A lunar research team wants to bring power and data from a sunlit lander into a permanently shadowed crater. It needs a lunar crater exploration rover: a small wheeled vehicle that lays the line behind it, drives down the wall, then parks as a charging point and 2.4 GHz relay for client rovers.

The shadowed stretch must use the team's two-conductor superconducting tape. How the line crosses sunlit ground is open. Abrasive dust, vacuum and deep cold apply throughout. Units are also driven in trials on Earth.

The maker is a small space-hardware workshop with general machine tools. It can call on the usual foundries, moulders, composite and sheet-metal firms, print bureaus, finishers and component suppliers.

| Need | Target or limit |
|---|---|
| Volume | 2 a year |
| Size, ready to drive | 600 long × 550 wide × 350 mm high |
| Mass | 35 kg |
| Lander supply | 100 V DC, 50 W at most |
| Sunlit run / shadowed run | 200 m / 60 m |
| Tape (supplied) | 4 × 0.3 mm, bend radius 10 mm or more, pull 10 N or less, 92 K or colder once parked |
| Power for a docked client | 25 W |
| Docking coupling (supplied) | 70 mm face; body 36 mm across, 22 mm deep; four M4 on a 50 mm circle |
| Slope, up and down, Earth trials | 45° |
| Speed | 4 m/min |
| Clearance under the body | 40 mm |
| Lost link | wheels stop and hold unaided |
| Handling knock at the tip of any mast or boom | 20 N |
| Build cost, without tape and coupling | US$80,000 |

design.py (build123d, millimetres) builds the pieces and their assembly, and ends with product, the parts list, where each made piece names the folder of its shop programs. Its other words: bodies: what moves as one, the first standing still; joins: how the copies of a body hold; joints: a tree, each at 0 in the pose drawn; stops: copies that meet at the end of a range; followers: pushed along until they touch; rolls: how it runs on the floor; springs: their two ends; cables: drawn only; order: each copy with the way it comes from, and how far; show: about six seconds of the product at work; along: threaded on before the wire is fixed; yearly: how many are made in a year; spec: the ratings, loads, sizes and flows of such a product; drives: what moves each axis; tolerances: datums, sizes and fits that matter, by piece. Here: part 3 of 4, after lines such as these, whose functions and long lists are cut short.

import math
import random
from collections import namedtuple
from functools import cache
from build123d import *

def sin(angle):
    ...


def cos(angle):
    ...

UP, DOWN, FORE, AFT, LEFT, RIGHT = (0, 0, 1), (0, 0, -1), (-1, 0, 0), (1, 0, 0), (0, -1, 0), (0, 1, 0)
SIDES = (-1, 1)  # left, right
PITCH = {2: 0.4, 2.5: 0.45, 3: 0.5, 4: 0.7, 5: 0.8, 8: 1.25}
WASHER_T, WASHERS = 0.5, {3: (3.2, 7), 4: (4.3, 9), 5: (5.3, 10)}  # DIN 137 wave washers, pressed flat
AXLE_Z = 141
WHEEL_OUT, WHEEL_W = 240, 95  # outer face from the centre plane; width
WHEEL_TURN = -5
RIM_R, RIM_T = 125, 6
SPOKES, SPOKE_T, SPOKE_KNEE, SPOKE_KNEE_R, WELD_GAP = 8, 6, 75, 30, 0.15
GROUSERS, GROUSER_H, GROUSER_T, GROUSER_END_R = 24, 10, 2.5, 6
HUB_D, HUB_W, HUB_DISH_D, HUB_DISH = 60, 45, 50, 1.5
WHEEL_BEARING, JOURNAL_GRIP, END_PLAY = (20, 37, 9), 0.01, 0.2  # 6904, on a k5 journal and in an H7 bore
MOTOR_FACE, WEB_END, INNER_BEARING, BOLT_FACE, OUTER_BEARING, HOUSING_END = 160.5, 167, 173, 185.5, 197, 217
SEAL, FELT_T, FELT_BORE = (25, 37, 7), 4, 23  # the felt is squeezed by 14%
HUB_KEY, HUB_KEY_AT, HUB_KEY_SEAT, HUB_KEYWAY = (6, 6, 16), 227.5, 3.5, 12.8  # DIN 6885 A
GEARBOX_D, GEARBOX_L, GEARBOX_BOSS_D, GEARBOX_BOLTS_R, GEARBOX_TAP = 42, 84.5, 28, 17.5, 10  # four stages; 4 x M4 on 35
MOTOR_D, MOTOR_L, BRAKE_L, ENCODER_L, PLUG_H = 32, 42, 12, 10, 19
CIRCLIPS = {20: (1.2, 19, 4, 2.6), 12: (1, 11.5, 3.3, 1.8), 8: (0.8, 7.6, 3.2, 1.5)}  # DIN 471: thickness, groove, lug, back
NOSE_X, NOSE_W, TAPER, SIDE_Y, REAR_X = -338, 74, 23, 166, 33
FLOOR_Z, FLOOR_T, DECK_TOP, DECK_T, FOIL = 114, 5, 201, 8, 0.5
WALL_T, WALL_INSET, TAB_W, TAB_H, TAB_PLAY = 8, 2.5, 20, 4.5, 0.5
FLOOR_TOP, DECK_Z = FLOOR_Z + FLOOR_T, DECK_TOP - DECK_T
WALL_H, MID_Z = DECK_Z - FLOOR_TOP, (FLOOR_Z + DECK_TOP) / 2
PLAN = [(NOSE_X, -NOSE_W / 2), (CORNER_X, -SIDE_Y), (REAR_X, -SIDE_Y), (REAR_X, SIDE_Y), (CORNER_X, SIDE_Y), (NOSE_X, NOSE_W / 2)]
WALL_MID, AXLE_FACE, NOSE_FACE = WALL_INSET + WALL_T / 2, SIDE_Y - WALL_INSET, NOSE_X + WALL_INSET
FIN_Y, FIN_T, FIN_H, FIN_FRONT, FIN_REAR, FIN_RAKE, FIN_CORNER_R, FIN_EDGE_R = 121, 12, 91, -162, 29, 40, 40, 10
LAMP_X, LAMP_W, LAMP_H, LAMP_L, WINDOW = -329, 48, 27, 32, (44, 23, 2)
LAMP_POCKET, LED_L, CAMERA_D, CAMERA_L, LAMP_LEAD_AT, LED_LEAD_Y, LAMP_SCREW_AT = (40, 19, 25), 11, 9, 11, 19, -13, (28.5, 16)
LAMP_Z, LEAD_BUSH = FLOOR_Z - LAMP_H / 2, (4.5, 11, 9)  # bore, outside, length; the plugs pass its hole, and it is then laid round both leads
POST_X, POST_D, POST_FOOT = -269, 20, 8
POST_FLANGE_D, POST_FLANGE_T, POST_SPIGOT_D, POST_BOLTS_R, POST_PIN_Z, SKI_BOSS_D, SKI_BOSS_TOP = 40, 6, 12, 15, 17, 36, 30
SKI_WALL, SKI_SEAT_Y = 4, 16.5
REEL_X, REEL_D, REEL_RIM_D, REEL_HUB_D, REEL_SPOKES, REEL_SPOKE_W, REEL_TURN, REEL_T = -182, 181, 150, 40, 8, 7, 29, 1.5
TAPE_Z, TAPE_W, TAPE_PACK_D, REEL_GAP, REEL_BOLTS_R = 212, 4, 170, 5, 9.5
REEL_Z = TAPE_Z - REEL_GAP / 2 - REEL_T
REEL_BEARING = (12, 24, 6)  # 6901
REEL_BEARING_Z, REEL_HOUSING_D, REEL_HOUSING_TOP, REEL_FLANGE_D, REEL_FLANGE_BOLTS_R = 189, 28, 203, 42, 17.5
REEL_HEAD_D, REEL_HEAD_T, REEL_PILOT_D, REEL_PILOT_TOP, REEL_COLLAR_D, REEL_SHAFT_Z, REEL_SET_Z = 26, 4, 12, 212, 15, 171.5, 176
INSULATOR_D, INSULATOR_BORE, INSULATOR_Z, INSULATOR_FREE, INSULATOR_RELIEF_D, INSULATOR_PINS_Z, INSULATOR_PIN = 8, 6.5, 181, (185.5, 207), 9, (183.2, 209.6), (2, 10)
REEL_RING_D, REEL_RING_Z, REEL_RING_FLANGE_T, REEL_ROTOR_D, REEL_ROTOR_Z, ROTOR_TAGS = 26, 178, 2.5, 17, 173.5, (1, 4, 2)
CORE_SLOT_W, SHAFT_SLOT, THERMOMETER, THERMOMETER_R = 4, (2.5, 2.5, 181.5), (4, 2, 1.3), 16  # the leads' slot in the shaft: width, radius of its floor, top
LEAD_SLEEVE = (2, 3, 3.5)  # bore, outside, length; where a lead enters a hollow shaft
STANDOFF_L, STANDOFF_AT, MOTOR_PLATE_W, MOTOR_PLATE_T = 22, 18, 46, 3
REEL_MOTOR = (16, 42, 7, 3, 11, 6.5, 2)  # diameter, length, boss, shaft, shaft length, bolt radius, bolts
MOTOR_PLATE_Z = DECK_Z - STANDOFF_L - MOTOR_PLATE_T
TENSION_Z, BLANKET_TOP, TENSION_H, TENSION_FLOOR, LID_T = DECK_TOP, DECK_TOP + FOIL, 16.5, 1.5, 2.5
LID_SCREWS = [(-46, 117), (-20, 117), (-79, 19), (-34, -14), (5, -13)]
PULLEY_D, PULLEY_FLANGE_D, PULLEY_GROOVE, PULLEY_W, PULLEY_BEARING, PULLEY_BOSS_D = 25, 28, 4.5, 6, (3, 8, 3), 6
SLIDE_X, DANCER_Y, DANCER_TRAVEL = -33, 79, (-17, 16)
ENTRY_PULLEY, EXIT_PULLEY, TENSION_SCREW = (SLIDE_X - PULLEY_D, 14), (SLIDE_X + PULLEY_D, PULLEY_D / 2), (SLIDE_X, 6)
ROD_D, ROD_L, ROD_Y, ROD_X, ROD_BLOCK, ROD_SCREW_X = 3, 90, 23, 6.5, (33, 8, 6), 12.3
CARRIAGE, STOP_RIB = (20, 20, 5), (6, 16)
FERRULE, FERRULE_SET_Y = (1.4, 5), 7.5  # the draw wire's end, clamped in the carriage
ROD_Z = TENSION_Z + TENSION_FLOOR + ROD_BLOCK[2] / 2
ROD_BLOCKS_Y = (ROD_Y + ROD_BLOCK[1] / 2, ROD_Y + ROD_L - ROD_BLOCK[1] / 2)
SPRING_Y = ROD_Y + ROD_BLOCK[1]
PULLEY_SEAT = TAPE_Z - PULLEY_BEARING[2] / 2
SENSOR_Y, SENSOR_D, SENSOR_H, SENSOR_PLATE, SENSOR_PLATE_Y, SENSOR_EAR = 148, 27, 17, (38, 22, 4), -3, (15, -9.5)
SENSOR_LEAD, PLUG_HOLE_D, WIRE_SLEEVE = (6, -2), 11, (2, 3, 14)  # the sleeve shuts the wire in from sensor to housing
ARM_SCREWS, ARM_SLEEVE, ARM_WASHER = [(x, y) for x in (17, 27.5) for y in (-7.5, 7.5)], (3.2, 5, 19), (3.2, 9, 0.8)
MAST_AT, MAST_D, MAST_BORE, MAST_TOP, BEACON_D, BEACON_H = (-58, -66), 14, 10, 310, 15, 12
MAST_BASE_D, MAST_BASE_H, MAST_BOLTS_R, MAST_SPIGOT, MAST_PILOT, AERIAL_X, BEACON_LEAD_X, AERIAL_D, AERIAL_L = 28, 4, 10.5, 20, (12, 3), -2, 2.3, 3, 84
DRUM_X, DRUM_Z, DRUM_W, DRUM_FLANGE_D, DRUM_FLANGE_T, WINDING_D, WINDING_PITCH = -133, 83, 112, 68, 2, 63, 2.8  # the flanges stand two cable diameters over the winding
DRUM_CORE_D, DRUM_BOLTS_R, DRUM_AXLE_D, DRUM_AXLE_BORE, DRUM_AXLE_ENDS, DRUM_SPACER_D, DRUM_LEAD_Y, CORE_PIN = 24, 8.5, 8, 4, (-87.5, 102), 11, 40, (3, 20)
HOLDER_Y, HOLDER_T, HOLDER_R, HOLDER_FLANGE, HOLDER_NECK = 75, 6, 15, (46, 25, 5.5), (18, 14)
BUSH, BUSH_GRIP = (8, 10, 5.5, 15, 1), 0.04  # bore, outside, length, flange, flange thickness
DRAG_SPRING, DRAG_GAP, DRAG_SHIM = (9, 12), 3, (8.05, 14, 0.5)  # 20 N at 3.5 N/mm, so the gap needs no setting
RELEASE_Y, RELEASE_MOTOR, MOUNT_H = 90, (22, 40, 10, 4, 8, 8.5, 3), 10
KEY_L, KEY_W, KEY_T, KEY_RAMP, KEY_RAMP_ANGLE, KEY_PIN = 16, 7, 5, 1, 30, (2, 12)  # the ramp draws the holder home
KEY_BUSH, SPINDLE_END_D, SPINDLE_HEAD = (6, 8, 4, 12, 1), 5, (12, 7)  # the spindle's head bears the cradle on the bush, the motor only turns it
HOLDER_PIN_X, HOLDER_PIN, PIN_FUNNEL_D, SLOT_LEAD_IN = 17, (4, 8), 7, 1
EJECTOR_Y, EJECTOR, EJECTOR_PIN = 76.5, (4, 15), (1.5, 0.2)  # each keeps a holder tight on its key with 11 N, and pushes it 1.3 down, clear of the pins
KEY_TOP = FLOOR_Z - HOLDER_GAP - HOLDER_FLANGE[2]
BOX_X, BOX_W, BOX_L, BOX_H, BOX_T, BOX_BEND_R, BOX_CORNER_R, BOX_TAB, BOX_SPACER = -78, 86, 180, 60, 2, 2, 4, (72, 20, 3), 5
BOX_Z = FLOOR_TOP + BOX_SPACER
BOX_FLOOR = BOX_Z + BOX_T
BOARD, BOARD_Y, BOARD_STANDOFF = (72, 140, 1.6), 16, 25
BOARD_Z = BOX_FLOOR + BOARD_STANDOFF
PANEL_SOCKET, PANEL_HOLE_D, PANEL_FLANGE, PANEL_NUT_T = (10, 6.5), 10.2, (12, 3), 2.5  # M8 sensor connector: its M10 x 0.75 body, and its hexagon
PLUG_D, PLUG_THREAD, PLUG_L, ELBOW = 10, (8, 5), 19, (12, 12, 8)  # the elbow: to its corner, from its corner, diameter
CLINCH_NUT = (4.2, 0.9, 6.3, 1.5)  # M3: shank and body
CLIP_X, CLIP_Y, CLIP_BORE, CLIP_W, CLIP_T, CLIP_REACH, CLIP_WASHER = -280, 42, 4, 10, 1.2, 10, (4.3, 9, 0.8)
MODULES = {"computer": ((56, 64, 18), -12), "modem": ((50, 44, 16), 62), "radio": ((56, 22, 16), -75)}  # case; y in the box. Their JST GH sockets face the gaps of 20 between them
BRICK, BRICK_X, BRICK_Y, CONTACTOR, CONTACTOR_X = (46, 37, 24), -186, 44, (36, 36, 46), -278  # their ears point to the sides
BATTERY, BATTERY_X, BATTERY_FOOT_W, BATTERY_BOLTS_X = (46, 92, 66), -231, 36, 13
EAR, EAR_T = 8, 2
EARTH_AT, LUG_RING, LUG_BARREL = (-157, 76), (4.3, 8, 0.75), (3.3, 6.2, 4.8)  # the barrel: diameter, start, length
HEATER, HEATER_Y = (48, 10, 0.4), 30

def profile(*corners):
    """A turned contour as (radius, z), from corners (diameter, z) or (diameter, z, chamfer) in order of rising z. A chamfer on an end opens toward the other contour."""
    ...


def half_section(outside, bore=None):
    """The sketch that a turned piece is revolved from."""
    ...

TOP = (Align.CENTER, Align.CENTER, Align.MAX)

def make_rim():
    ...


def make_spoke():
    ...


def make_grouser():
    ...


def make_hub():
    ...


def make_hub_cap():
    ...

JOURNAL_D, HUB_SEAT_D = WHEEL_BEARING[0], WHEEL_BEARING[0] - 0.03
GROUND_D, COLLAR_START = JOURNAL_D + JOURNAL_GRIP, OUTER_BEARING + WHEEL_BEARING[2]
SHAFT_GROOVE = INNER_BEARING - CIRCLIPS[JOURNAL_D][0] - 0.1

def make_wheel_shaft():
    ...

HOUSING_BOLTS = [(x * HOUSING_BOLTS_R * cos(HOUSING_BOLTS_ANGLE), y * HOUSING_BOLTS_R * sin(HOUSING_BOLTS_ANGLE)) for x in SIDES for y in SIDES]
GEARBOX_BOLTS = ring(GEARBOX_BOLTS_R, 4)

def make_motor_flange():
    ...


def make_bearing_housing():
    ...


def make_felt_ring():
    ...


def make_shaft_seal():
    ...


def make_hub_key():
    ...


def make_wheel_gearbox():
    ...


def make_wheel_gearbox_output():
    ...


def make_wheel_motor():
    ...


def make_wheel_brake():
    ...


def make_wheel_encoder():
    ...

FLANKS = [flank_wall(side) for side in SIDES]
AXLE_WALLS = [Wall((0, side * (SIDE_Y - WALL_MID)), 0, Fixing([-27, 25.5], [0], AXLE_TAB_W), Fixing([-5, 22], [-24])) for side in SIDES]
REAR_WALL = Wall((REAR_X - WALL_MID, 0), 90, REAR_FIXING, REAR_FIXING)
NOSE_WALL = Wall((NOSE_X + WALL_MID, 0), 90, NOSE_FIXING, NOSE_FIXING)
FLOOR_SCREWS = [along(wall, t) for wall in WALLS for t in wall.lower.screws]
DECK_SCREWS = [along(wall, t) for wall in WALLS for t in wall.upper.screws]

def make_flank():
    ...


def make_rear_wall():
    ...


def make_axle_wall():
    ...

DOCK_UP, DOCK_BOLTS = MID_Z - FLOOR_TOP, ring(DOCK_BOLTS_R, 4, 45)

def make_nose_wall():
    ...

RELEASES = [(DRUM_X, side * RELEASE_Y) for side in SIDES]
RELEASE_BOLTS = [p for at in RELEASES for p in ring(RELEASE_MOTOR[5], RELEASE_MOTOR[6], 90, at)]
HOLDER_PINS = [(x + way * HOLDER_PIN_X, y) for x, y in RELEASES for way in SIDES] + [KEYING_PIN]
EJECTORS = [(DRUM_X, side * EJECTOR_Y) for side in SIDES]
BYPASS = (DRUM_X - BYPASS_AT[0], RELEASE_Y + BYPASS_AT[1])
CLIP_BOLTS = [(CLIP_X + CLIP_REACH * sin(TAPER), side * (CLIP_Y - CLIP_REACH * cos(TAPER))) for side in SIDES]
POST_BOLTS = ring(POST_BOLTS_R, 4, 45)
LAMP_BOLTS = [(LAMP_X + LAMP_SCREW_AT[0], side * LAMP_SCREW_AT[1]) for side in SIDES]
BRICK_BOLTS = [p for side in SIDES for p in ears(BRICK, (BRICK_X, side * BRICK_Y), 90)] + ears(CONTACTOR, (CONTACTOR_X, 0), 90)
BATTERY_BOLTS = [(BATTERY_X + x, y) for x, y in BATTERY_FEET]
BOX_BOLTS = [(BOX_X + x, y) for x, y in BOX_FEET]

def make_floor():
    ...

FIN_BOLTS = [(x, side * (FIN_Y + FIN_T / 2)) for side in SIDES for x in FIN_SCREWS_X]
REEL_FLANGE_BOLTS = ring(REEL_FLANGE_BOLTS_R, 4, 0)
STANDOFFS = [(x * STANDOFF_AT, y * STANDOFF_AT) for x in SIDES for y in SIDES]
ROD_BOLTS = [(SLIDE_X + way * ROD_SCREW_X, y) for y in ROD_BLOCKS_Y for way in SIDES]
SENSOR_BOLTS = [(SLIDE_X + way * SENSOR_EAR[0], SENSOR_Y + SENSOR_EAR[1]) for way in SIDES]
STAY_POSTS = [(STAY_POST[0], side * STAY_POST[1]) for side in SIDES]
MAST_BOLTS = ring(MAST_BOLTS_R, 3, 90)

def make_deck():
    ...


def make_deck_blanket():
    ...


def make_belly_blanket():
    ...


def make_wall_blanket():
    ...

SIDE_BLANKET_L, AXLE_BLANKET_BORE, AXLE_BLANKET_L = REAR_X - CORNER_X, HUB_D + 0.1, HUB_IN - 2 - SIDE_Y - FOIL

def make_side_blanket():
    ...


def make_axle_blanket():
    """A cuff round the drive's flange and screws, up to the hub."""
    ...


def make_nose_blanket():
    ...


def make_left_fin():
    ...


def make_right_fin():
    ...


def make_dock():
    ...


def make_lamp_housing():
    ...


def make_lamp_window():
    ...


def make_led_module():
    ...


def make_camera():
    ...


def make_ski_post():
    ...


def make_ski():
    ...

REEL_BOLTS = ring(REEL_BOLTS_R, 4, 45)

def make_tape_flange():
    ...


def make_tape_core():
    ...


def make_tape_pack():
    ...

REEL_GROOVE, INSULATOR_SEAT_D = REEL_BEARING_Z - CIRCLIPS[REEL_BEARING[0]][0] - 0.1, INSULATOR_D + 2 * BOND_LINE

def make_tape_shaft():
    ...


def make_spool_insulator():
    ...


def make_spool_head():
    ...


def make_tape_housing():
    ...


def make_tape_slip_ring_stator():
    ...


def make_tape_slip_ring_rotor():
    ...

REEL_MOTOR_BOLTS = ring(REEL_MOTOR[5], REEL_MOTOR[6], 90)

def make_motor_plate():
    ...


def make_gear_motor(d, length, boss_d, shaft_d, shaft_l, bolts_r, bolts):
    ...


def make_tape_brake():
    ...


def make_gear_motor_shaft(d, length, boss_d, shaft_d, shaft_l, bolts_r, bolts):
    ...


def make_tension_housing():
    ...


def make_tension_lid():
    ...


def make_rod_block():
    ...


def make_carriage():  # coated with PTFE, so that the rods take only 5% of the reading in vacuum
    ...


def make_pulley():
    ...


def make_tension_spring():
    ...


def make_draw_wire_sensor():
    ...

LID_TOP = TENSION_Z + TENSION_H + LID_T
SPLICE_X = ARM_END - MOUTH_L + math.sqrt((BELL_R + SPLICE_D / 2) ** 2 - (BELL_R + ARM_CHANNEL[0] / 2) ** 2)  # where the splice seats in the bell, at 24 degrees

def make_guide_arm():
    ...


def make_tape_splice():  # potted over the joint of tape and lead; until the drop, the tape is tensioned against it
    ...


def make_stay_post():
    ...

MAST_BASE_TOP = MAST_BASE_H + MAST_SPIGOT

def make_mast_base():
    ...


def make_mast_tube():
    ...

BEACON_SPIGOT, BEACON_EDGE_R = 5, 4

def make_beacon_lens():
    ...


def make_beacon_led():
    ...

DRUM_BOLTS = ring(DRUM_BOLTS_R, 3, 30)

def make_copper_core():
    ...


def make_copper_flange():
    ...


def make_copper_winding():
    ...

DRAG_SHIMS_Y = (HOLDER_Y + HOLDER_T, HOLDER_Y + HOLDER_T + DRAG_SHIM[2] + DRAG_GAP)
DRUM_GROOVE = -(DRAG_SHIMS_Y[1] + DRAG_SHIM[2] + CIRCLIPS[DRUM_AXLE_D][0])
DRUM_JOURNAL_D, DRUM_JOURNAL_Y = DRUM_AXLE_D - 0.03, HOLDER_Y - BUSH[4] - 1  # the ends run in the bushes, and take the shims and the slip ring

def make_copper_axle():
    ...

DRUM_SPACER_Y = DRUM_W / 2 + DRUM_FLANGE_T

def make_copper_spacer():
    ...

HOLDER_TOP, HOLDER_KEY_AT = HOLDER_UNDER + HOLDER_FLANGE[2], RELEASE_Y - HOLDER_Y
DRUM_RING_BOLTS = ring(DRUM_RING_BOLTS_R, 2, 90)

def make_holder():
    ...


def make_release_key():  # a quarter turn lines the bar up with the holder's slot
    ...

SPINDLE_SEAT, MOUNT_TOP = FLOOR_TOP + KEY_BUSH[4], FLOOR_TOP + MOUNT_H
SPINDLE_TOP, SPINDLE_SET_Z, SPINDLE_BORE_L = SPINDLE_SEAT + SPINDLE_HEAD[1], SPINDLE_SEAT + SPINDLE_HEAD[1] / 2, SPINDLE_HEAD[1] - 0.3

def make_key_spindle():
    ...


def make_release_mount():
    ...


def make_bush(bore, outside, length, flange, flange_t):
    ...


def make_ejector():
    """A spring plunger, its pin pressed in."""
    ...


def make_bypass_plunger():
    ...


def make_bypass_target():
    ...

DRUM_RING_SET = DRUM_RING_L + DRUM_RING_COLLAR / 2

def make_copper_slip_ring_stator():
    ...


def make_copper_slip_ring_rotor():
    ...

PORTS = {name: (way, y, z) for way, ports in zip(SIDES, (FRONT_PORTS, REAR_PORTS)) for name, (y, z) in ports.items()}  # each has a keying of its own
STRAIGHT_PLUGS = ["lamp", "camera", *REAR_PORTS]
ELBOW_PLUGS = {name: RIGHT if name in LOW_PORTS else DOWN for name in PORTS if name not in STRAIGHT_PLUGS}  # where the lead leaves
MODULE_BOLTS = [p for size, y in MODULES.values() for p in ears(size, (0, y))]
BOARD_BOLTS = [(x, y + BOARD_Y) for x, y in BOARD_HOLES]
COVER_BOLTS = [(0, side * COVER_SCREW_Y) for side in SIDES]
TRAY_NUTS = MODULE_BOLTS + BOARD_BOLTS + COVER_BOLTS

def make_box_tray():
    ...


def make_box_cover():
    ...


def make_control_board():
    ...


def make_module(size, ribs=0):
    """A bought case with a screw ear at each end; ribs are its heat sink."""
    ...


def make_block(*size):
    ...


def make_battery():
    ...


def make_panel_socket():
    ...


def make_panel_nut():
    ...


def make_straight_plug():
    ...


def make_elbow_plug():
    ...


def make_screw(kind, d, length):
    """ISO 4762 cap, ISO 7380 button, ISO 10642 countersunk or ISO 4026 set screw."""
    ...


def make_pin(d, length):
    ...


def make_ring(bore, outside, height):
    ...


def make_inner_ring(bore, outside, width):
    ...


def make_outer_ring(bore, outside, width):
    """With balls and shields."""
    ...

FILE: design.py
def make_circlip(shaft_d):
    thickness, groove, lug, back = CIRCLIPS[shaft_d]
    with BuildPart() as clip:
        with BuildSketch():
            with Locations((0, 0.2 * back)):
                Circle(groove / 2 + 0.8 * back)
            Rectangle(0.4 * groove + lug, groove, align=(Align.CENTER, Align.MAX))
            Circle(groove / 2 + lug, mode=Mode.INTERSECT)
            Circle(groove / 2, mode=Mode.SUBTRACT)
            Rectangle(0.2 * groove, 2 * groove, align=(Align.CENTER, Align.MAX), mode=Mode.SUBTRACT)
        extrude(amount=thickness)
    return clip.part


def make_clinch_nut():
    shank, sunk_in, body, height = CLINCH_NUT
    with BuildPart() as nut:
        revolve(half_section(profile((shank, -sunk_in), (shank, 0), (body, 0), (body, height)), profile((3, -sunk_in), (3, height))), Axis.Z)
    return nut.part


def make_cable_clip():
    with BuildPart() as clip:
        with BuildSketch(Plane.XZ):
            Rectangle(CLIP_REACH + CLIP_W / 2, 2 * CLIP_T, align=Align.MIN)
            with Locations((0, CLIP_BORE / 2 + CLIP_T)):
                Circle(CLIP_BORE / 2 + CLIP_T)
                Circle(CLIP_BORE / 2, mode=Mode.SUBTRACT)
        extrude(amount=CLIP_W / 2, both=True)
        with Locations((CLIP_REACH, 0)):
            Hole(2.2)
    return clip.part


def make_earth_lug():
    (hole, outside, thickness), (barrel, start, length) = LUG_RING, LUG_BARREL
    with BuildPart() as lug:
        with BuildSketch():
            Circle(outside / 2)
            Rectangle(start + 0.6, 0.85 * barrel, align=(Align.MIN, Align.CENTER))
            Circle(hole / 2, mode=Mode.SUBTRACT)
        extrude(amount=thickness)
        with BuildSketch(Plane.YZ.offset(start)), Locations((0, barrel / 2)):
            Circle(barrel / 2)
            Circle(barrel / 2 - thickness, mode=Mode.SUBTRACT)
        extrude(amount=length)
    return lug.part


def make_standoff(length):
    """Hexagon, M3 male and female."""
    with BuildPart() as standoff:
        with BuildSketch():
            RegularPolygon(2.75, 6, major_radius=False)
        extrude(amount=length)
        Cylinder(1.5, 6, align=TOP)
        with Locations((0, 0, length)):
            Hole(1.5, 8)
    return standoff.part


# ================================================================ places
def at(origin, axis=UP, x=None):
    """A place whose z lies along axis."""
    return Plane(origin, x_dir=x, z_dir=axis).location


def on_axle(side, station=0, turn=0):
    """On the wheel axis with z pointing outboard, turned from the rear toward the top."""
    return at((0, side * station, AXLE_Z), (0, side, 0), (cos(turn), 0, sin(turn)))


def upright(wall):
    return Pos(*wall.centre, FLOOR_TOP) * Rot(0, 0, wall.angle) * Rot(90, 0, 0) * Pos(0, 0, -WALL_T / 2)


def on_side(a, b):
    """On the body's side between two corners of its plan, with z pointing out."""
    return at(((a[0] + b[0]) / 2, (a[1] + b[1]) / 2, MID_Z), (b[1] - a[1], a[0] - b[0], 0), (b[0] - a[0], b[1] - a[1], 0))


def on_drum(station=0, side=1):
    """On the copper spool's axis, with z pointing to that side and y up."""
    return at((DRUM_X, side * station, DRUM_Z), (0, side, 0), (-side, 0, 0))


def spoke_angles(count, first=0):
    return [WHEEL_TURN + 360 * (k + first) / count for k in range(count)]


def spoke_place(side, angle):
    radial = Vector(cos(angle), 0, sin(angle))
    return at((0, side * WHEEL_OUT, AXLE_Z), radial.cross(Vector(0, -side, 0)), radial) * Pos(0, 0, -SPOKE_T / 2)


def grouser_place(side, angle):
    return at(((RIM_R + RIM_T) * cos(angle), side * (WHEEL_OUT - WHEEL_W / 2), AXLE_Z + (RIM_R + RIM_T) * sin(angle)), (cos(angle), 0, sin(angle)), RIGHT)


def on_port(name, out=0, x=UP):
    """On a port of the box, that far outside the wall, with z pointing out."""
    way, y, z = PORTS[name]
    return at((BOX_X + way * (BOX_W / 2 + out), y, z), (way, 0, 0), x)


def on_release(side, z=0):
    """On a key's axis, with x along its bar."""
    return at((DRUM_X, side * RELEASE_Y, z), UP, LEFT)


REEL = Pos(REEL_X, 0, 0)
REEL_TURNED = REEL * Rot(0, 0, REEL_TURN)
LAMP = at((LAMP_X, 0, LAMP_Z), FORE, LEFT)
BOX = Pos(BOX_X, 0, BOX_Z)
PULLEYS = [ENTRY_PULLEY, EXIT_PULLEY, (SLIDE_X, DANCER_Y)]
BRAKE_AT, ENCODER_AT = MOTOR_FACE - GEARBOX_L - MOTOR_L, MOTOR_FACE - GEARBOX_L - MOTOR_L - BRAKE_L

if __name__ == "__main__":
    rim, spoke, grouser, hub, hub_cap = make_rim(), make_spoke(), make_grouser(), make_hub(), make_hub_cap()
    wheel_shaft, bearing_housing, motor_flange = make_wheel_shaft(), make_bearing_housing(), make_motor_flange()
    felt_ring, shaft_seal, hub_key, wheel_circlip = make_felt_ring(), make_shaft_seal(), make_hub_key(), make_circlip(JOURNAL_D)
    gearbox, output, motor, brake, encoder = make_wheel_gearbox(), make_wheel_gearbox_output(), make_wheel_motor(), make_wheel_brake(), make_wheel_encoder()
    wheel_outer, wheel_inner = make_outer_ring(*WHEEL_BEARING), make_inner_ring(*WHEEL_BEARING)
    reel_outer, reel_inner = make_outer_ring(*REEL_BEARING), make_inner_ring(*REEL_BEARING)
    pulley, pulley_outer, pulley_inner = make_pulley(), make_outer_ring(*PULLEY_BEARING), make_inner_ring(*PULLEY_BEARING)
    flank, axle_wall, wall_blanket, side_blanket = make_flank(), make_axle_wall(), make_wall_blanket(), make_side_blanket()
    tape_flange, motor_standoff, board_standoff = make_tape_flange(), make_standoff(STANDOFF_L), make_standoff(BOARD_STANDOFF)
    rod_block, rod, spring, stay_post = make_rod_block(), make_pin(ROD_D, ROD_L), make_tension_spring(), make_stay_post()
    copper_flange, copper_spacer, holder, bush = make_copper_flange(), make_copper_spacer(), make_holder(), make_bush(*BUSH)
    release_motor, release_shaft, release_key, holder_pin = make_gear_motor(*RELEASE_MOTOR), make_gear_motor_shaft(*RELEASE_MOTOR), make_release_key(), make_pin(*HOLDER_PIN)
    release_mount, key_spindle, key_bush, ejector = make_release_mount(), make_key_spindle(), make_bush(*KEY_BUSH), make_ejector()
    panel_socket, panel_nut, straight_plug, elbow_plug = make_panel_socket(), make_panel_nut(), make_straight_plug(), make_elbow_plug()
    box_spacer, lock_washer = make_ring(3.2, 6, BOX_SPACER), make_ring(*WASHERS[3], WASHER_T)
    clinch_nut, cable_clip, axle_blanket = make_clinch_nut(), make_cable_clip(), make_axle_blanket()

    assembly = Compound(children=[
        Pos(0, 0, FLOOR_Z) * make_floor(),  # Floor-1
        Pos(0, 0, DECK_Z) * make_deck(),  # Deck-1
        *[upright(wall) * flank for wall in FLANKS],  # Flank
        *[upright(wall) * axle_wall for wall in AXLE_WALLS],  # Axle wall
        upright(REAR_WALL) * make_rear_wall(),  # Rear wall-1
        upright(NOSE_WALL) * make_nose_wall(),  # Nose wall-1
        *[at((x, y, FLOOR_Z), DOWN) * make_screw("sunk", 4, 12) for x, y in FLOOR_SCREWS],  # Floor screw
        *[Pos(x, y, DECK_TOP) * make_screw("sunk", 4, 16) for x, y in DECK_SCREWS],  # Deck screw
        Pos(0, 0, DECK_TOP) * make_deck_blanket(),  # Deck blanket-1
        Pos(0, 0, FLOOR_Z - FOIL) * make_belly_blanket(),  # Belly blanket-1
        *[on_side(PLAN[k], PLAN[k + 1]) * wall_blanket for k in (0, 4, 2)],  # Wall blanket
        *[on_side(PLAN[k], PLAN[k + 1]) * side_blanket for k in (1, 3)],  # Side blanket
        *[on_axle(s, SIDE_Y + FOIL + AXLE_BLANKET_L / 2) * axle_blanket for s in SIDES],  # Axle blanket
        on_side(PLAN[5], PLAN[0]) * make_nose_blanket(),  # Nose blanket-1
        at((0, -FIN_Y, DECK_TOP), LEFT, AFT) * make_left_fin(),  # Left fin-1
        at((0, FIN_Y, DECK_TOP), LEFT, AFT) * make_right_fin(),  # Right fin-1
        *[at((x, y, DECK_Z), DOWN) * make_screw("cap", 4, 16) for x, y in FIN_BOLTS],  # Fin screw

        *[on_axle(s, 0, WHEEL_TURN) * hub for s in SIDES],  # Hub
        *[spoke_place(s, a) * spoke for s in SIDES for a in spoke_angles(SPOKES)],  # Spoke
        *[on_axle(s, WHEEL_OUT - WHEEL_W / 2, WHEEL_TURN) * rim for s in SIDES],  # Rim
        *[grouser_place(s, a) * grouser for s in SIDES for a in spoke_angles(GROUSERS, 0.5)],  # Grouser
        *[on_axle(s, WHEEL_OUT - HUB_DISH, WHEEL_TURN - 15) * hub_cap for s in SIDES],  # Hub cap
        *[on_axle(s, 0, WHEEL_TURN) * wheel_shaft for s in SIDES],  # Wheel shaft
        *[on_axle(s, 0, WHEEL_TURN) * at((JOURNAL_D / 2 - HUB_KEY_SEAT, 0, HUB_KEY_AT), AFT, UP) * hub_key for s in SIDES],  # Hub key
        *[on_axle(s, SHAFT_GROOVE + 0.1) * wheel_circlip for s in SIDES],  # Wheel circlip
        *[on_axle(s, y) * wheel_outer for s in SIDES for y in (INNER_BEARING, OUTER_BEARING)],  # Wheel bearing outer ring
        *[on_axle(s, y) * wheel_inner for s in SIDES for y in (INNER_BEARING, OUTER_BEARING)],  # Wheel bearing inner ring
        *[on_axle(s) * bearing_housing for s in SIDES],  # Bearing housing
        *[on_axle(s) * motor_flange for s in SIDES],  # Motor flange

        *[on_axle(s, COLLAR_START) * shaft_seal for s in SIDES],  # Shaft seal
        *[on_axle(s, COLLAR_START + SEAL[2]) * felt_ring for s in SIDES],  # Felt ring
        *[on_axle(s, BOLT_FACE) * Pos(x, y) * make_screw("cap", 4, 30) for s in SIDES for x, y in HOUSING_BOLTS],  # Housing screw
        *[on_axle(s, MOTOR_FACE) * gearbox for s in SIDES],  # Wheel gearbox
        *[on_axle(s, MOTOR_FACE, WHEEL_TURN) * output for s in SIDES],  # Wheel gearbox output
        *[on_axle(s, MOTOR_FACE - GEARBOX_L) * motor for s in SIDES],  # Wheel motor
        *[on_axle(s, BRAKE_AT) * brake for s in SIDES],  # Wheel brake
        *[on_axle(s, ENCODER_AT, 90) * encoder for s in SIDES],  # Wheel encoder
        *[on_axle(s, WEB_END) * Pos(x, y) * make_screw("cap", 4, 14) for s in SIDES for x, y in GEARBOX_BOLTS],  # Gearbox screw

        at((NOSE_FACE, 0, MID_Z), FORE, LEFT) * make_dock(),  # Dock-1
        *[at((NOSE_FACE + WALL_T, y, MID_Z + z), AFT) * make_screw("cap", 4, 14) for y, z in DOCK_BOLTS],  # Dock screw
        LAMP * make_lamp_housing(),  # Lamp housing-1
        LAMP * Pos(0, 0, -WINDOW[2]) * make_lamp_window(),  # Lamp window-1
        LAMP * Pos(0, 0, -WINDOW[2]) * make_led_module(),  # LED module-1
        LAMP * Pos(0, 0, -WINDOW[2]) * make_camera(),  # Camera-1
        *[Pos(x, y, FLOOR_TOP) * make_screw("sunk", 3, 12) for x, y in LAMP_BOLTS],  # Lamp screw
        at((LAMP_X + LAMP_LEAD_AT, 0, FLOOR_TOP), DOWN) * make_ring(*LEAD_BUSH),  # Lead bush-1
        Pos(POST_X, 0, 0) * make_ski_post(),  # Ski post-1
        *[Pos(POST_X + x, y, FLOOR_TOP) * make_screw("sunk", 4, 10) for x, y in POST_BOLTS],  # Post screw
        Pos(POST_X, 0, 0) * make_ski(),  # Ski-1
        at((POST_X, SKI_SEAT_Y, POST_PIN_Z), RIGHT) * make_ring(*WASHERS[5], WASHER_T),  # Ski spring washer-1
        at((POST_X, SKI_SEAT_Y + WASHER_T, POST_PIN_Z), RIGHT) * make_screw("cap", 5, 25),  # Ski screw-1

        *[REEL_TURNED * Pos(0, 0, z) * tape_flange for z in (REEL_Z, TAPE_Z + REEL_GAP / 2)],  # Tape flange
        REEL_TURNED * Pos(0, 0, REEL_Z + REEL_T) * make_tape_core(),  # Tape core-1
        REEL * Pos(0, 0, TAPE_Z) * make_tape_pack(),  # Superconducting tape-1
        *[REEL_TURNED * Pos(x, y, TAPE_Z + REEL_GAP / 2 + REEL_T) * make_screw("sunk", 2.5, 12) for x, y in REEL_BOLTS],  # Tape flange screw
        REEL_TURNED * make_tape_shaft(),  # Tape shaft-1
        REEL_TURNED * make_spool_insulator(),  # Spool insulator-1
        REEL_TURNED * make_spool_head(),  # Spool head-1
        *[REEL_TURNED * at((0, -INSULATOR_PIN[1] / 2, z), RIGHT) * make_pin(*INSULATOR_PIN) for z in INSULATOR_PINS_Z],  # Insulator pin
        REEL * make_tape_housing(),  # Tape bearing housing-1
        *[REEL * Pos(0, 0, REEL_BEARING_Z + k * REEL_BEARING[2]) * reel_outer for k in range(2)],  # Tape bearing outer ring
        *[REEL * Pos(0, 0, REEL_BEARING_Z + k * REEL_BEARING[2]) * reel_inner for k in range(2)],  # Tape bearing inner ring
        REEL * Pos(0, 0, REEL_GROOVE + 0.1) * make_circlip(REEL_BEARING[0]),  # Tape circlip-1
        REEL * make_tape_slip_ring_stator(),  # Tape slip ring stator-1
        REEL_TURNED * make_tape_slip_ring_rotor(),  # Tape slip ring rotor-1
        *[REEL * at((x, y, REEL_BEARING_Z - REEL_RING_FLANGE_T), DOWN) * make_screw("cap", 3, 12) for x, y in REEL_FLANGE_BOLTS],  # Tape housing screw
        *[REEL * at((x, y, DECK_Z), DOWN) * motor_standoff for x, y in STANDOFFS],  # Motor standoff
        REEL * Pos(0, 0, MOTOR_PLATE_Z) * make_motor_plate(),  # Motor plate-1
        *[REEL * at((x, y, MOTOR_PLATE_Z), DOWN) * make_screw("cap", 3, 8) for x, y in STANDOFFS],  # Motor plate screw
        REEL * Pos(0, 0, MOTOR_PLATE_Z) * make_gear_motor(*REEL_MOTOR),  # Tape motor-1
        REEL * Pos(0, 0, MOTOR_PLATE_Z - REEL_MOTOR[1]) * make_tape_brake(),  # Tape brake-1
        REEL_TURNED * Pos(0, 0, MOTOR_PLATE_Z) * make_gear_motor_shaft(*REEL_MOTOR),  # Tape motor shaft-1
        *[REEL * Pos(x, y, MOTOR_PLATE_Z + MOTOR_PLATE_T) * make_screw("sunk", 2, 6) for x, y in REEL_MOTOR_BOLTS],  # Tape motor screw
        REEL_TURNED * at((REEL_MOTOR[3] / 2 - 0.5 + 8, 0, REEL_SET_Z), AFT) * make_screw("set", 3, 8),  # Tape set screw-1
        REEL_TURNED * Pos(THERMOMETER_R, 0, REEL_Z + REEL_T) * make_block(*THERMOMETER),  # Thermometer-1

        Pos(0, 0, TENSION_Z) * make_tension_housing(),  # Tension housing-1
        Pos(*TENSION_SCREW, TENSION_Z + TENSION_FLOOR) * make_screw("button", 3, 8),  # Tension housing screw-1
        Pos(0, 0, TENSION_Z + TENSION_H) * make_tension_lid(),  # Tension lid-1
        *[Pos(x, y, LID_TOP) * make_screw("sunk", 2.5, 8) for x, y in LID_SCREWS],  # Lid screw
        *[Pos(SLIDE_X, y, ROD_Z) * rod_block for y in ROD_BLOCKS_Y],  # Rod block
        *[Pos(x, y, ROD_Z + ROD_BLOCK[2] / 2) * make_screw("sunk", 3, 12) for x, y in ROD_BOLTS],  # Rod block screw
        *[at((SLIDE_X + way * ROD_X, ROD_Y, ROD_Z), RIGHT) * rod for way in SIDES],  # Guide rod
        *[at((SLIDE_X + way * ROD_X, SPRING_Y, ROD_Z), RIGHT) * spring for way in SIDES],  # Tension spring
        Pos(SLIDE_X, DANCER_Y, ROD_Z) * make_carriage(),  # Carriage-1
        *[Pos(x, y, TAPE_Z) * pulley for x, y in PULLEYS],  # Pulley
        *[Pos(x, y, PULLEY_SEAT) * pulley_outer for x, y in PULLEYS],  # Pulley bearing outer ring
        *[Pos(x, y, PULLEY_SEAT) * pulley_inner for x, y in PULLEYS],  # Pulley bearing inner ring
        *[Pos(x, y, PULLEY_SEAT + PULLEY_BEARING[2]) * make_screw("button", 3, 8) for x, y in PULLEYS],  # Pulley screw
        Pos(SLIDE_X, SENSOR_Y, DECK_TOP) * make_draw_wire_sensor(),  # Tension sensor-1
        *[Pos(x, y, DECK_TOP + EAR_T) * lock_washer for x, y in SENSOR_BOLTS],  # Sensor spring washer
        *[Pos(x, y, DECK_TOP + EAR_T + WASHER_T) * make_screw("button", 3, 8) for x, y in SENSOR_BOLTS],  # Sensor screw
        at((SLIDE_X, SENSOR_Y - SENSOR_D / 2, ROD_Z), LEFT) * make_ring(*WIRE_SLEEVE),  # Wire sleeve-1
        at((SLIDE_X, DANCER_Y + CARRIAGE[1] / 2, ROD_Z), LEFT) * make_pin(*FERRULE),  # Wire ferrule-1
        Pos(SLIDE_X, DANCER_Y + FERRULE_SET_Y, ROD_Z + FERRULE[0] / 2 + 2.5) * make_screw("set", 2, 2.5),  # Ferrule set screw-1
        Pos(0, 0, BLANKET_TOP) * make_guide_arm(),  # Guide arm-1
        *[Pos(x, y, DECK_TOP) * make_ring(*ARM_SLEEVE) for x, y in ARM_SCREWS],  # Arm sleeve
        *[Pos(x, y, LID_TOP) * make_ring(*ARM_WASHER) for x, y in ARM_SCREWS],  # Arm washer
        *[Pos(x, y, LID_TOP + ARM_WASHER[2]) * make_screw("button", 3, 25) for x, y in ARM_SCREWS],  # Arm screw
        Pos(SPLICE_X, 0, TAPE_Z) * make_tape_splice(),  # Tape splice-1
        *[Pos(x, y, DECK_TOP) * stay_post for x, y in STAY_POSTS],  # Stay post

        Pos(*MAST_AT, DECK_TOP) * make_mast_base(),  # Mast base-1
        *[Pos(*MAST_AT, DECK_TOP + MAST_BASE_H) * Pos(x, y) * make_screw("button", 3, 10) for x, y in MAST_BOLTS],  # Mast screw
        Pos(*MAST_AT, DECK_TOP + MAST_BASE_H) * make_mast_tube(),  # Mast tube-1
        Pos(MAST_AT[0] + BEACON_LEAD_X, MAST_AT[1], DECK_TOP - MAST_PILOT[1]) * make_ring(*LEAD_SLEEVE[:2], MAST_PILOT[1] + MAST_BASE_TOP),  # Mast sleeve-1
        Pos(MAST_AT[0] + AERIAL_X, MAST_AT[1], DECK_TOP) * make_pin(AERIAL_D, AERIAL_L),  # Antenna-1
        Pos(*MAST_AT, MAST_TOP - BEACON_H) * make_beacon_lens(),  # Beacon lens-1
        Pos(*MAST_AT, MAST_TOP - BEACON_H - BEACON_SPIGOT - 1) * make_beacon_led(),  # Beacon LED-1

        on_drum() * make_copper_core(),  # Copper spool core-1
        on_drum() * make_copper_axle(),  # Copper spool axle-1
        on_drum() * at((DRUM_AXLE_BORE / 2, 0, DRUM_LEAD_Y), AFT) * make_ring(*LEAD_SLEEVE),  # Lead sleeve-1
        on_drum() * at((-CORE_PIN[1] / 2, 0, 0), AFT) * make_pin(*CORE_PIN),  # Core pin-1
        *[on_drum(DRUM_W / 2, s) * copper_flange for s in SIDES],  # Copper spool flange
        *[on_drum(DRUM_SPACER_Y, s) * Pos(x, y) * make_screw("button", 3, 8) for s in SIDES for x, y in DRUM_BOLTS],  # Copper flange screw
        on_drum() * make_copper_winding(),  # Copper tether-1
        *[on_drum(DRUM_SPACER_Y, s) * copper_spacer for s in SIDES],  # Axle spacer
        *[on_drum(HOLDER_Y, s) * holder for s in SIDES],  # Holder
        *[on_drum(HOLDER_Y, s) * bush for s in SIDES],  # Holder bush
        *[on_drum(y, -1) * make_ring(*DRAG_SHIM) for y in DRAG_SHIMS_Y],  # Drag shim
        on_drum(DRAG_SHIMS_Y[0] + DRAG_SHIM[2], -1) * make_ring(*DRAG_SPRING, DRAG_GAP),  # Drag washer-1
        on_drum(DRUM_GROOVE) * make_circlip(DRUM_AXLE_D),  # Axle circlip-1
        on_drum(HOLDER_Y + HOLDER_T) * make_copper_slip_ring_stator(),  # Copper slip ring stator-1
        on_drum(HOLDER_Y + HOLDER_T) * make_copper_slip_ring_rotor(),  # Copper slip ring rotor-1
        on_drum(HOLDER_Y + HOLDER_T) * at((DRUM_JOURNAL_D / 2 + 4, 0, DRUM_RING_SET), AFT) * make_screw("set", 3, 4),  # Slip ring set screw-1
        *[on_drum(HOLDER_Y) * at((x, y, 0), DOWN) * make_screw("sunk", 2.5, 10) for x, y in DRUM_RING_BOLTS],  # Slip ring screw
        *[at((x, y, FLOOR_TOP), DOWN) * key_bush for x, y in RELEASES],  # Key bush
        *[Pos(x, y, 0) * release_mount for x, y in RELEASES],  # Release mount
        *[at((x, y, MOUNT_TOP), DOWN, FORE) * release_motor for x, y in RELEASES],  # Release motor
        *[at((x, y, MOUNT_TOP), DOWN, LEFT) * release_shaft for x, y in RELEASES],  # Release motor shaft
        *[at((x, y, FLOOR_Z), DOWN) * make_screw("sunk", 2, 18) for x, y in RELEASE_BOLTS],  # Release motor screw
        *[on_release(s) * key_spindle for s in SIDES],  # Key spindle
        *[on_release(s, SPINDLE_SET_Z) * at((RELEASE_MOTOR[3] / 2 - 0.5 + 4, 0, 0), AFT) * make_screw("set", 3, 4) for s in SIDES],  # Key set screw
        *[on_release(s, KEY_TOP) * release_key for s in SIDES],  # Release key
        *[on_release(s, KEY_TOP - KEY_T / 2) * at((-KEY_PIN[1] / 2, 0, 0), AFT) * make_pin(*KEY_PIN) for s in SIDES],  # Key pin
        *[Pos(x, y, DRUM_Z + HOLDER_TOP + EJECTOR_PIN[1]) * ejector for x, y in EJECTORS],  # Ejector
        *[at((x, y, FLOOR_TOP), DOWN) * holder_pin for x, y in HOLDER_PINS],  # Holder pin
        Pos(*BYPASS, FLOOR_Z) * make_bypass_plunger(),  # Bypass plunger-1
        Pos(*BYPASS, KEY_TOP) * make_bypass_target(),  # Bypass target-1

        *[Pos(x, y, FLOOR_TOP) * box_spacer for x, y in BOX_BOLTS],  # Box spacer
        BOX * make_box_tray(),  # Box tray-1
        *[BOX * at((x, y, 0), DOWN) * clinch_nut for x, y in TRAY_NUTS],  # Tray nut
        *[Pos(x, y, BOX_FLOOR) * lock_washer for x, y in BOX_BOLTS],  # Box spring washer
        *[Pos(x, y, BOX_FLOOR + WASHER_T) * make_screw("cap", 3, 12) for x, y in BOX_BOLTS],  # Box screw
        BOX * make_box_cover(),  # Box cover-1
        *[BOX * Pos(x, y, 2 * BOX_T) * lock_washer for x, y in COVER_BOLTS],  # Cover spring washer
        *[BOX * Pos(x, y, 2 * BOX_T + WASHER_T) * make_screw("button", 3, 8) for x, y in COVER_BOLTS],  # Cover screw
        *[on_port(name) * panel_socket for name in PORTS],  # Panel socket
        *[on_port(name, -BOX_T - PANEL_NUT_T) * panel_nut for name in PORTS],  # Panel nut
        *[on_port(name, PANEL_FLANGE[1]) * straight_plug for name in STRAIGHT_PLUGS],  # Straight plug
        *[on_port(name, PANEL_FLANGE[1], way) * elbow_plug for name, way in ELBOW_PLUGS.items()],  # Elbow plug
        Pos(BOX_X, MODULES["computer"][1], BOX_FLOOR) * make_module(MODULES["computer"][0], 9),  # Computer-1
        Pos(BOX_X, MODULES["modem"][1], BOX_FLOOR) * make_module(MODULES["modem"][0]),  # Modem-1
        Pos(BOX_X, MODULES["radio"][1], BOX_FLOOR) * make_module(MODULES["radio"][0]),  # Radio-1
        *[BOX * Pos(x, y, BOX_T + EAR_T) * lock_washer for x, y in MODULE_BOLTS],  # Module spring washer
        *[BOX * Pos(x, y, BOX_T + EAR_T + WASHER_T) * make_screw("button", 3, 8) for x, y in MODULE_BOLTS],  # Module screw
        Pos(BOX_X, HEATER_Y, BOX_FLOOR) * make_block(*HEATER),  # Heater-1
        *[BOX * Pos(x, y, BOX_T) * board_standoff for x, y in BOARD_BOLTS],  # Board standoff
        Pos(BOX_X, BOARD_Y, BOARD_Z) * make_control_board(),  # Control board-1
        *[Pos(BOX_X + x, y, BOARD_Z + BOARD[2]) * make_screw("button", 3, 6) for x, y in BOARD_BOLTS],  # Board screw
        Pos(BRICK_X, -BRICK_Y, FLOOR_TOP) * Rot(0, 0, 90) * make_module(BRICK, 7),  # Converter-1
        Pos(BRICK_X, BRICK_Y, FLOOR_TOP) * Rot(0, 0, 90) * make_module(BRICK),  # Splitter-1
        Pos(CONTACTOR_X, 0, FLOOR_TOP) * Rot(0, 0, 90) * make_module(CONTACTOR),  # Dock contactor-1
        *[Pos(x, y, FLOOR_TOP + EAR_T) * lock_washer for x, y in BRICK_BOLTS],  # Power module spring washer
        *[Pos(x, y, FLOOR_TOP + EAR_T + WASHER_T) * make_screw("button", 3, 6) for x, y in BRICK_BOLTS],  # Power module screw
        *[Pos(x, y, FLOOR_TOP) * box_spacer for x, y in BATTERY_BOLTS],  # Battery spacer
        Pos(BATTERY_X, 0, BOX_Z) * make_battery(),  # Battery-1
        *[Pos(x, y, BOX_Z + EAR_T) * lock_washer for x, y in BATTERY_BOLTS],  # Battery spring washer
        *[Pos(x, y, BOX_Z + EAR_T + WASHER_T) * make_screw("cap", 3, 12) for x, y in BATTERY_BOLTS],  # Battery screw
        *[at((CLIP_X, s * CLIP_Y, FLOOR_TOP), UP, (sin(TAPER), -s * cos(TAPER), 0)) * cable_clip for s in SIDES],  # Cable clip
        *[Pos(x, y, FLOOR_TOP + 2 * CLIP_T) * make_ring(*CLIP_WASHER) for x, y in CLIP_BOLTS],  # Clip washer
        *[Pos(x, y, FLOOR_TOP + 2 * CLIP_T + CLIP_WASHER[2]) * make_screw("button", 4, 8) for x, y in CLIP_BOLTS],  # Clip screw
        at((*EARTH_AT, FLOOR_TOP), UP, LEFT) * make_earth_lug(),  # Earth lug-1
        Pos(*EARTH_AT, FLOOR_TOP + LUG_RING[2]) * make_ring(*WASHERS[4], WASHER_T),  # Earth spring washer-1
        Pos(*EARTH_AT, FLOOR_TOP + LUG_RING[2] + WASHER_T) * make_screw("button", 4, 6),  # Earth screw-1
    ])


# ================================================================ product
def made(name, material, finish, **more):
    return {name: {"folder": name.lower().replace(" ", "_"), "material": material, "finish": finish, **more}}


def bought(name, what, material=None, finish=None, grams=None, **more):
    return {name: {"bought": what, **({"material": material, "finish": finish, "grams": grams} if grams else {}), **more}}


def thread(male, d, start, end, pitch=None):
    return {"male": male, "d": d, "pitch": pitch or PITCH[d], "from": list(start), "to": list(end)}


def sockets(d, points, top, depth):
    return [thread(False, d, (x, y, top), (x, y, top - depth)) for x, y in points]


def copies(name, count, group=0):
    """The names of count copies; group 1 is the second such set, as on the right side."""
    return [f"{name}-{group * count + k + 1}" for k in range(count)]


def put(names, way=None, travel=30, **more):
    return {"put": [names] if isinstance(names, str) else names, **({"from": list(way), "travel": travel} if way else {}), **more}


def group(name, *steps):
    return {"group": name, "steps": list(steps)}


ALLOY, SHEET_ALLOY, STAINLESS, BAR_STAINLESS = "aluminium 6061-T6", "aluminium 5052-H32", "stainless steel 304", "stainless steel 303"
BLACK, BLACK_PAINT, GREY = "black anodised", "black paint", "#58585a paint"
WHEEL_DRIVE = "planetary gear motor 42 mm, 24 V, 20 W, 546:1, 6 rpm, 15 N m, with 0.1 N m spring-applied brake and 500-count encoder, dry lubricated for vacuum"
TAPE_DRIVE = "planetary gear motor 16 mm, 24 V, 5 W, 19:1, 315 rpm, 0.1 N m, with 0.01 N m spring-applied brake and encoder, dry lubricated for vacuum"
RELEASE_DRIVE = "planetary gear motor 22 mm, 24 V, 2 W, 410:1, 10 rpm, 0.6 N m, absolute encoder, dry lubricated for vacuum"
TAPE_RING, DRUM_RING = "through-bore slip ring, bore 12, 4 x 2 A, 150 V", "through-bore slip ring, bore 8, 2 x 2 A, 150 V, with cord grip"
PORT_SOCKET = "keyed M8 panel socket, 2 to 8 poles or coaxial, with nut and flat pigtail"
PLUG_THREADS = [thread(True, PLUG_THREAD[0], (0, 0, 0), (0, 0, -PLUG_THREAD[1]), 1)]
STANDOFF_THREADS = lambda length: [thread(True, 3, (0, 0, 0), (0, 0, -6)), *sockets(3, [(0, 0)], length, 8)]

# Every screw, stud and standoff that has no spring washer is set with thread lock.
PIECES = {}
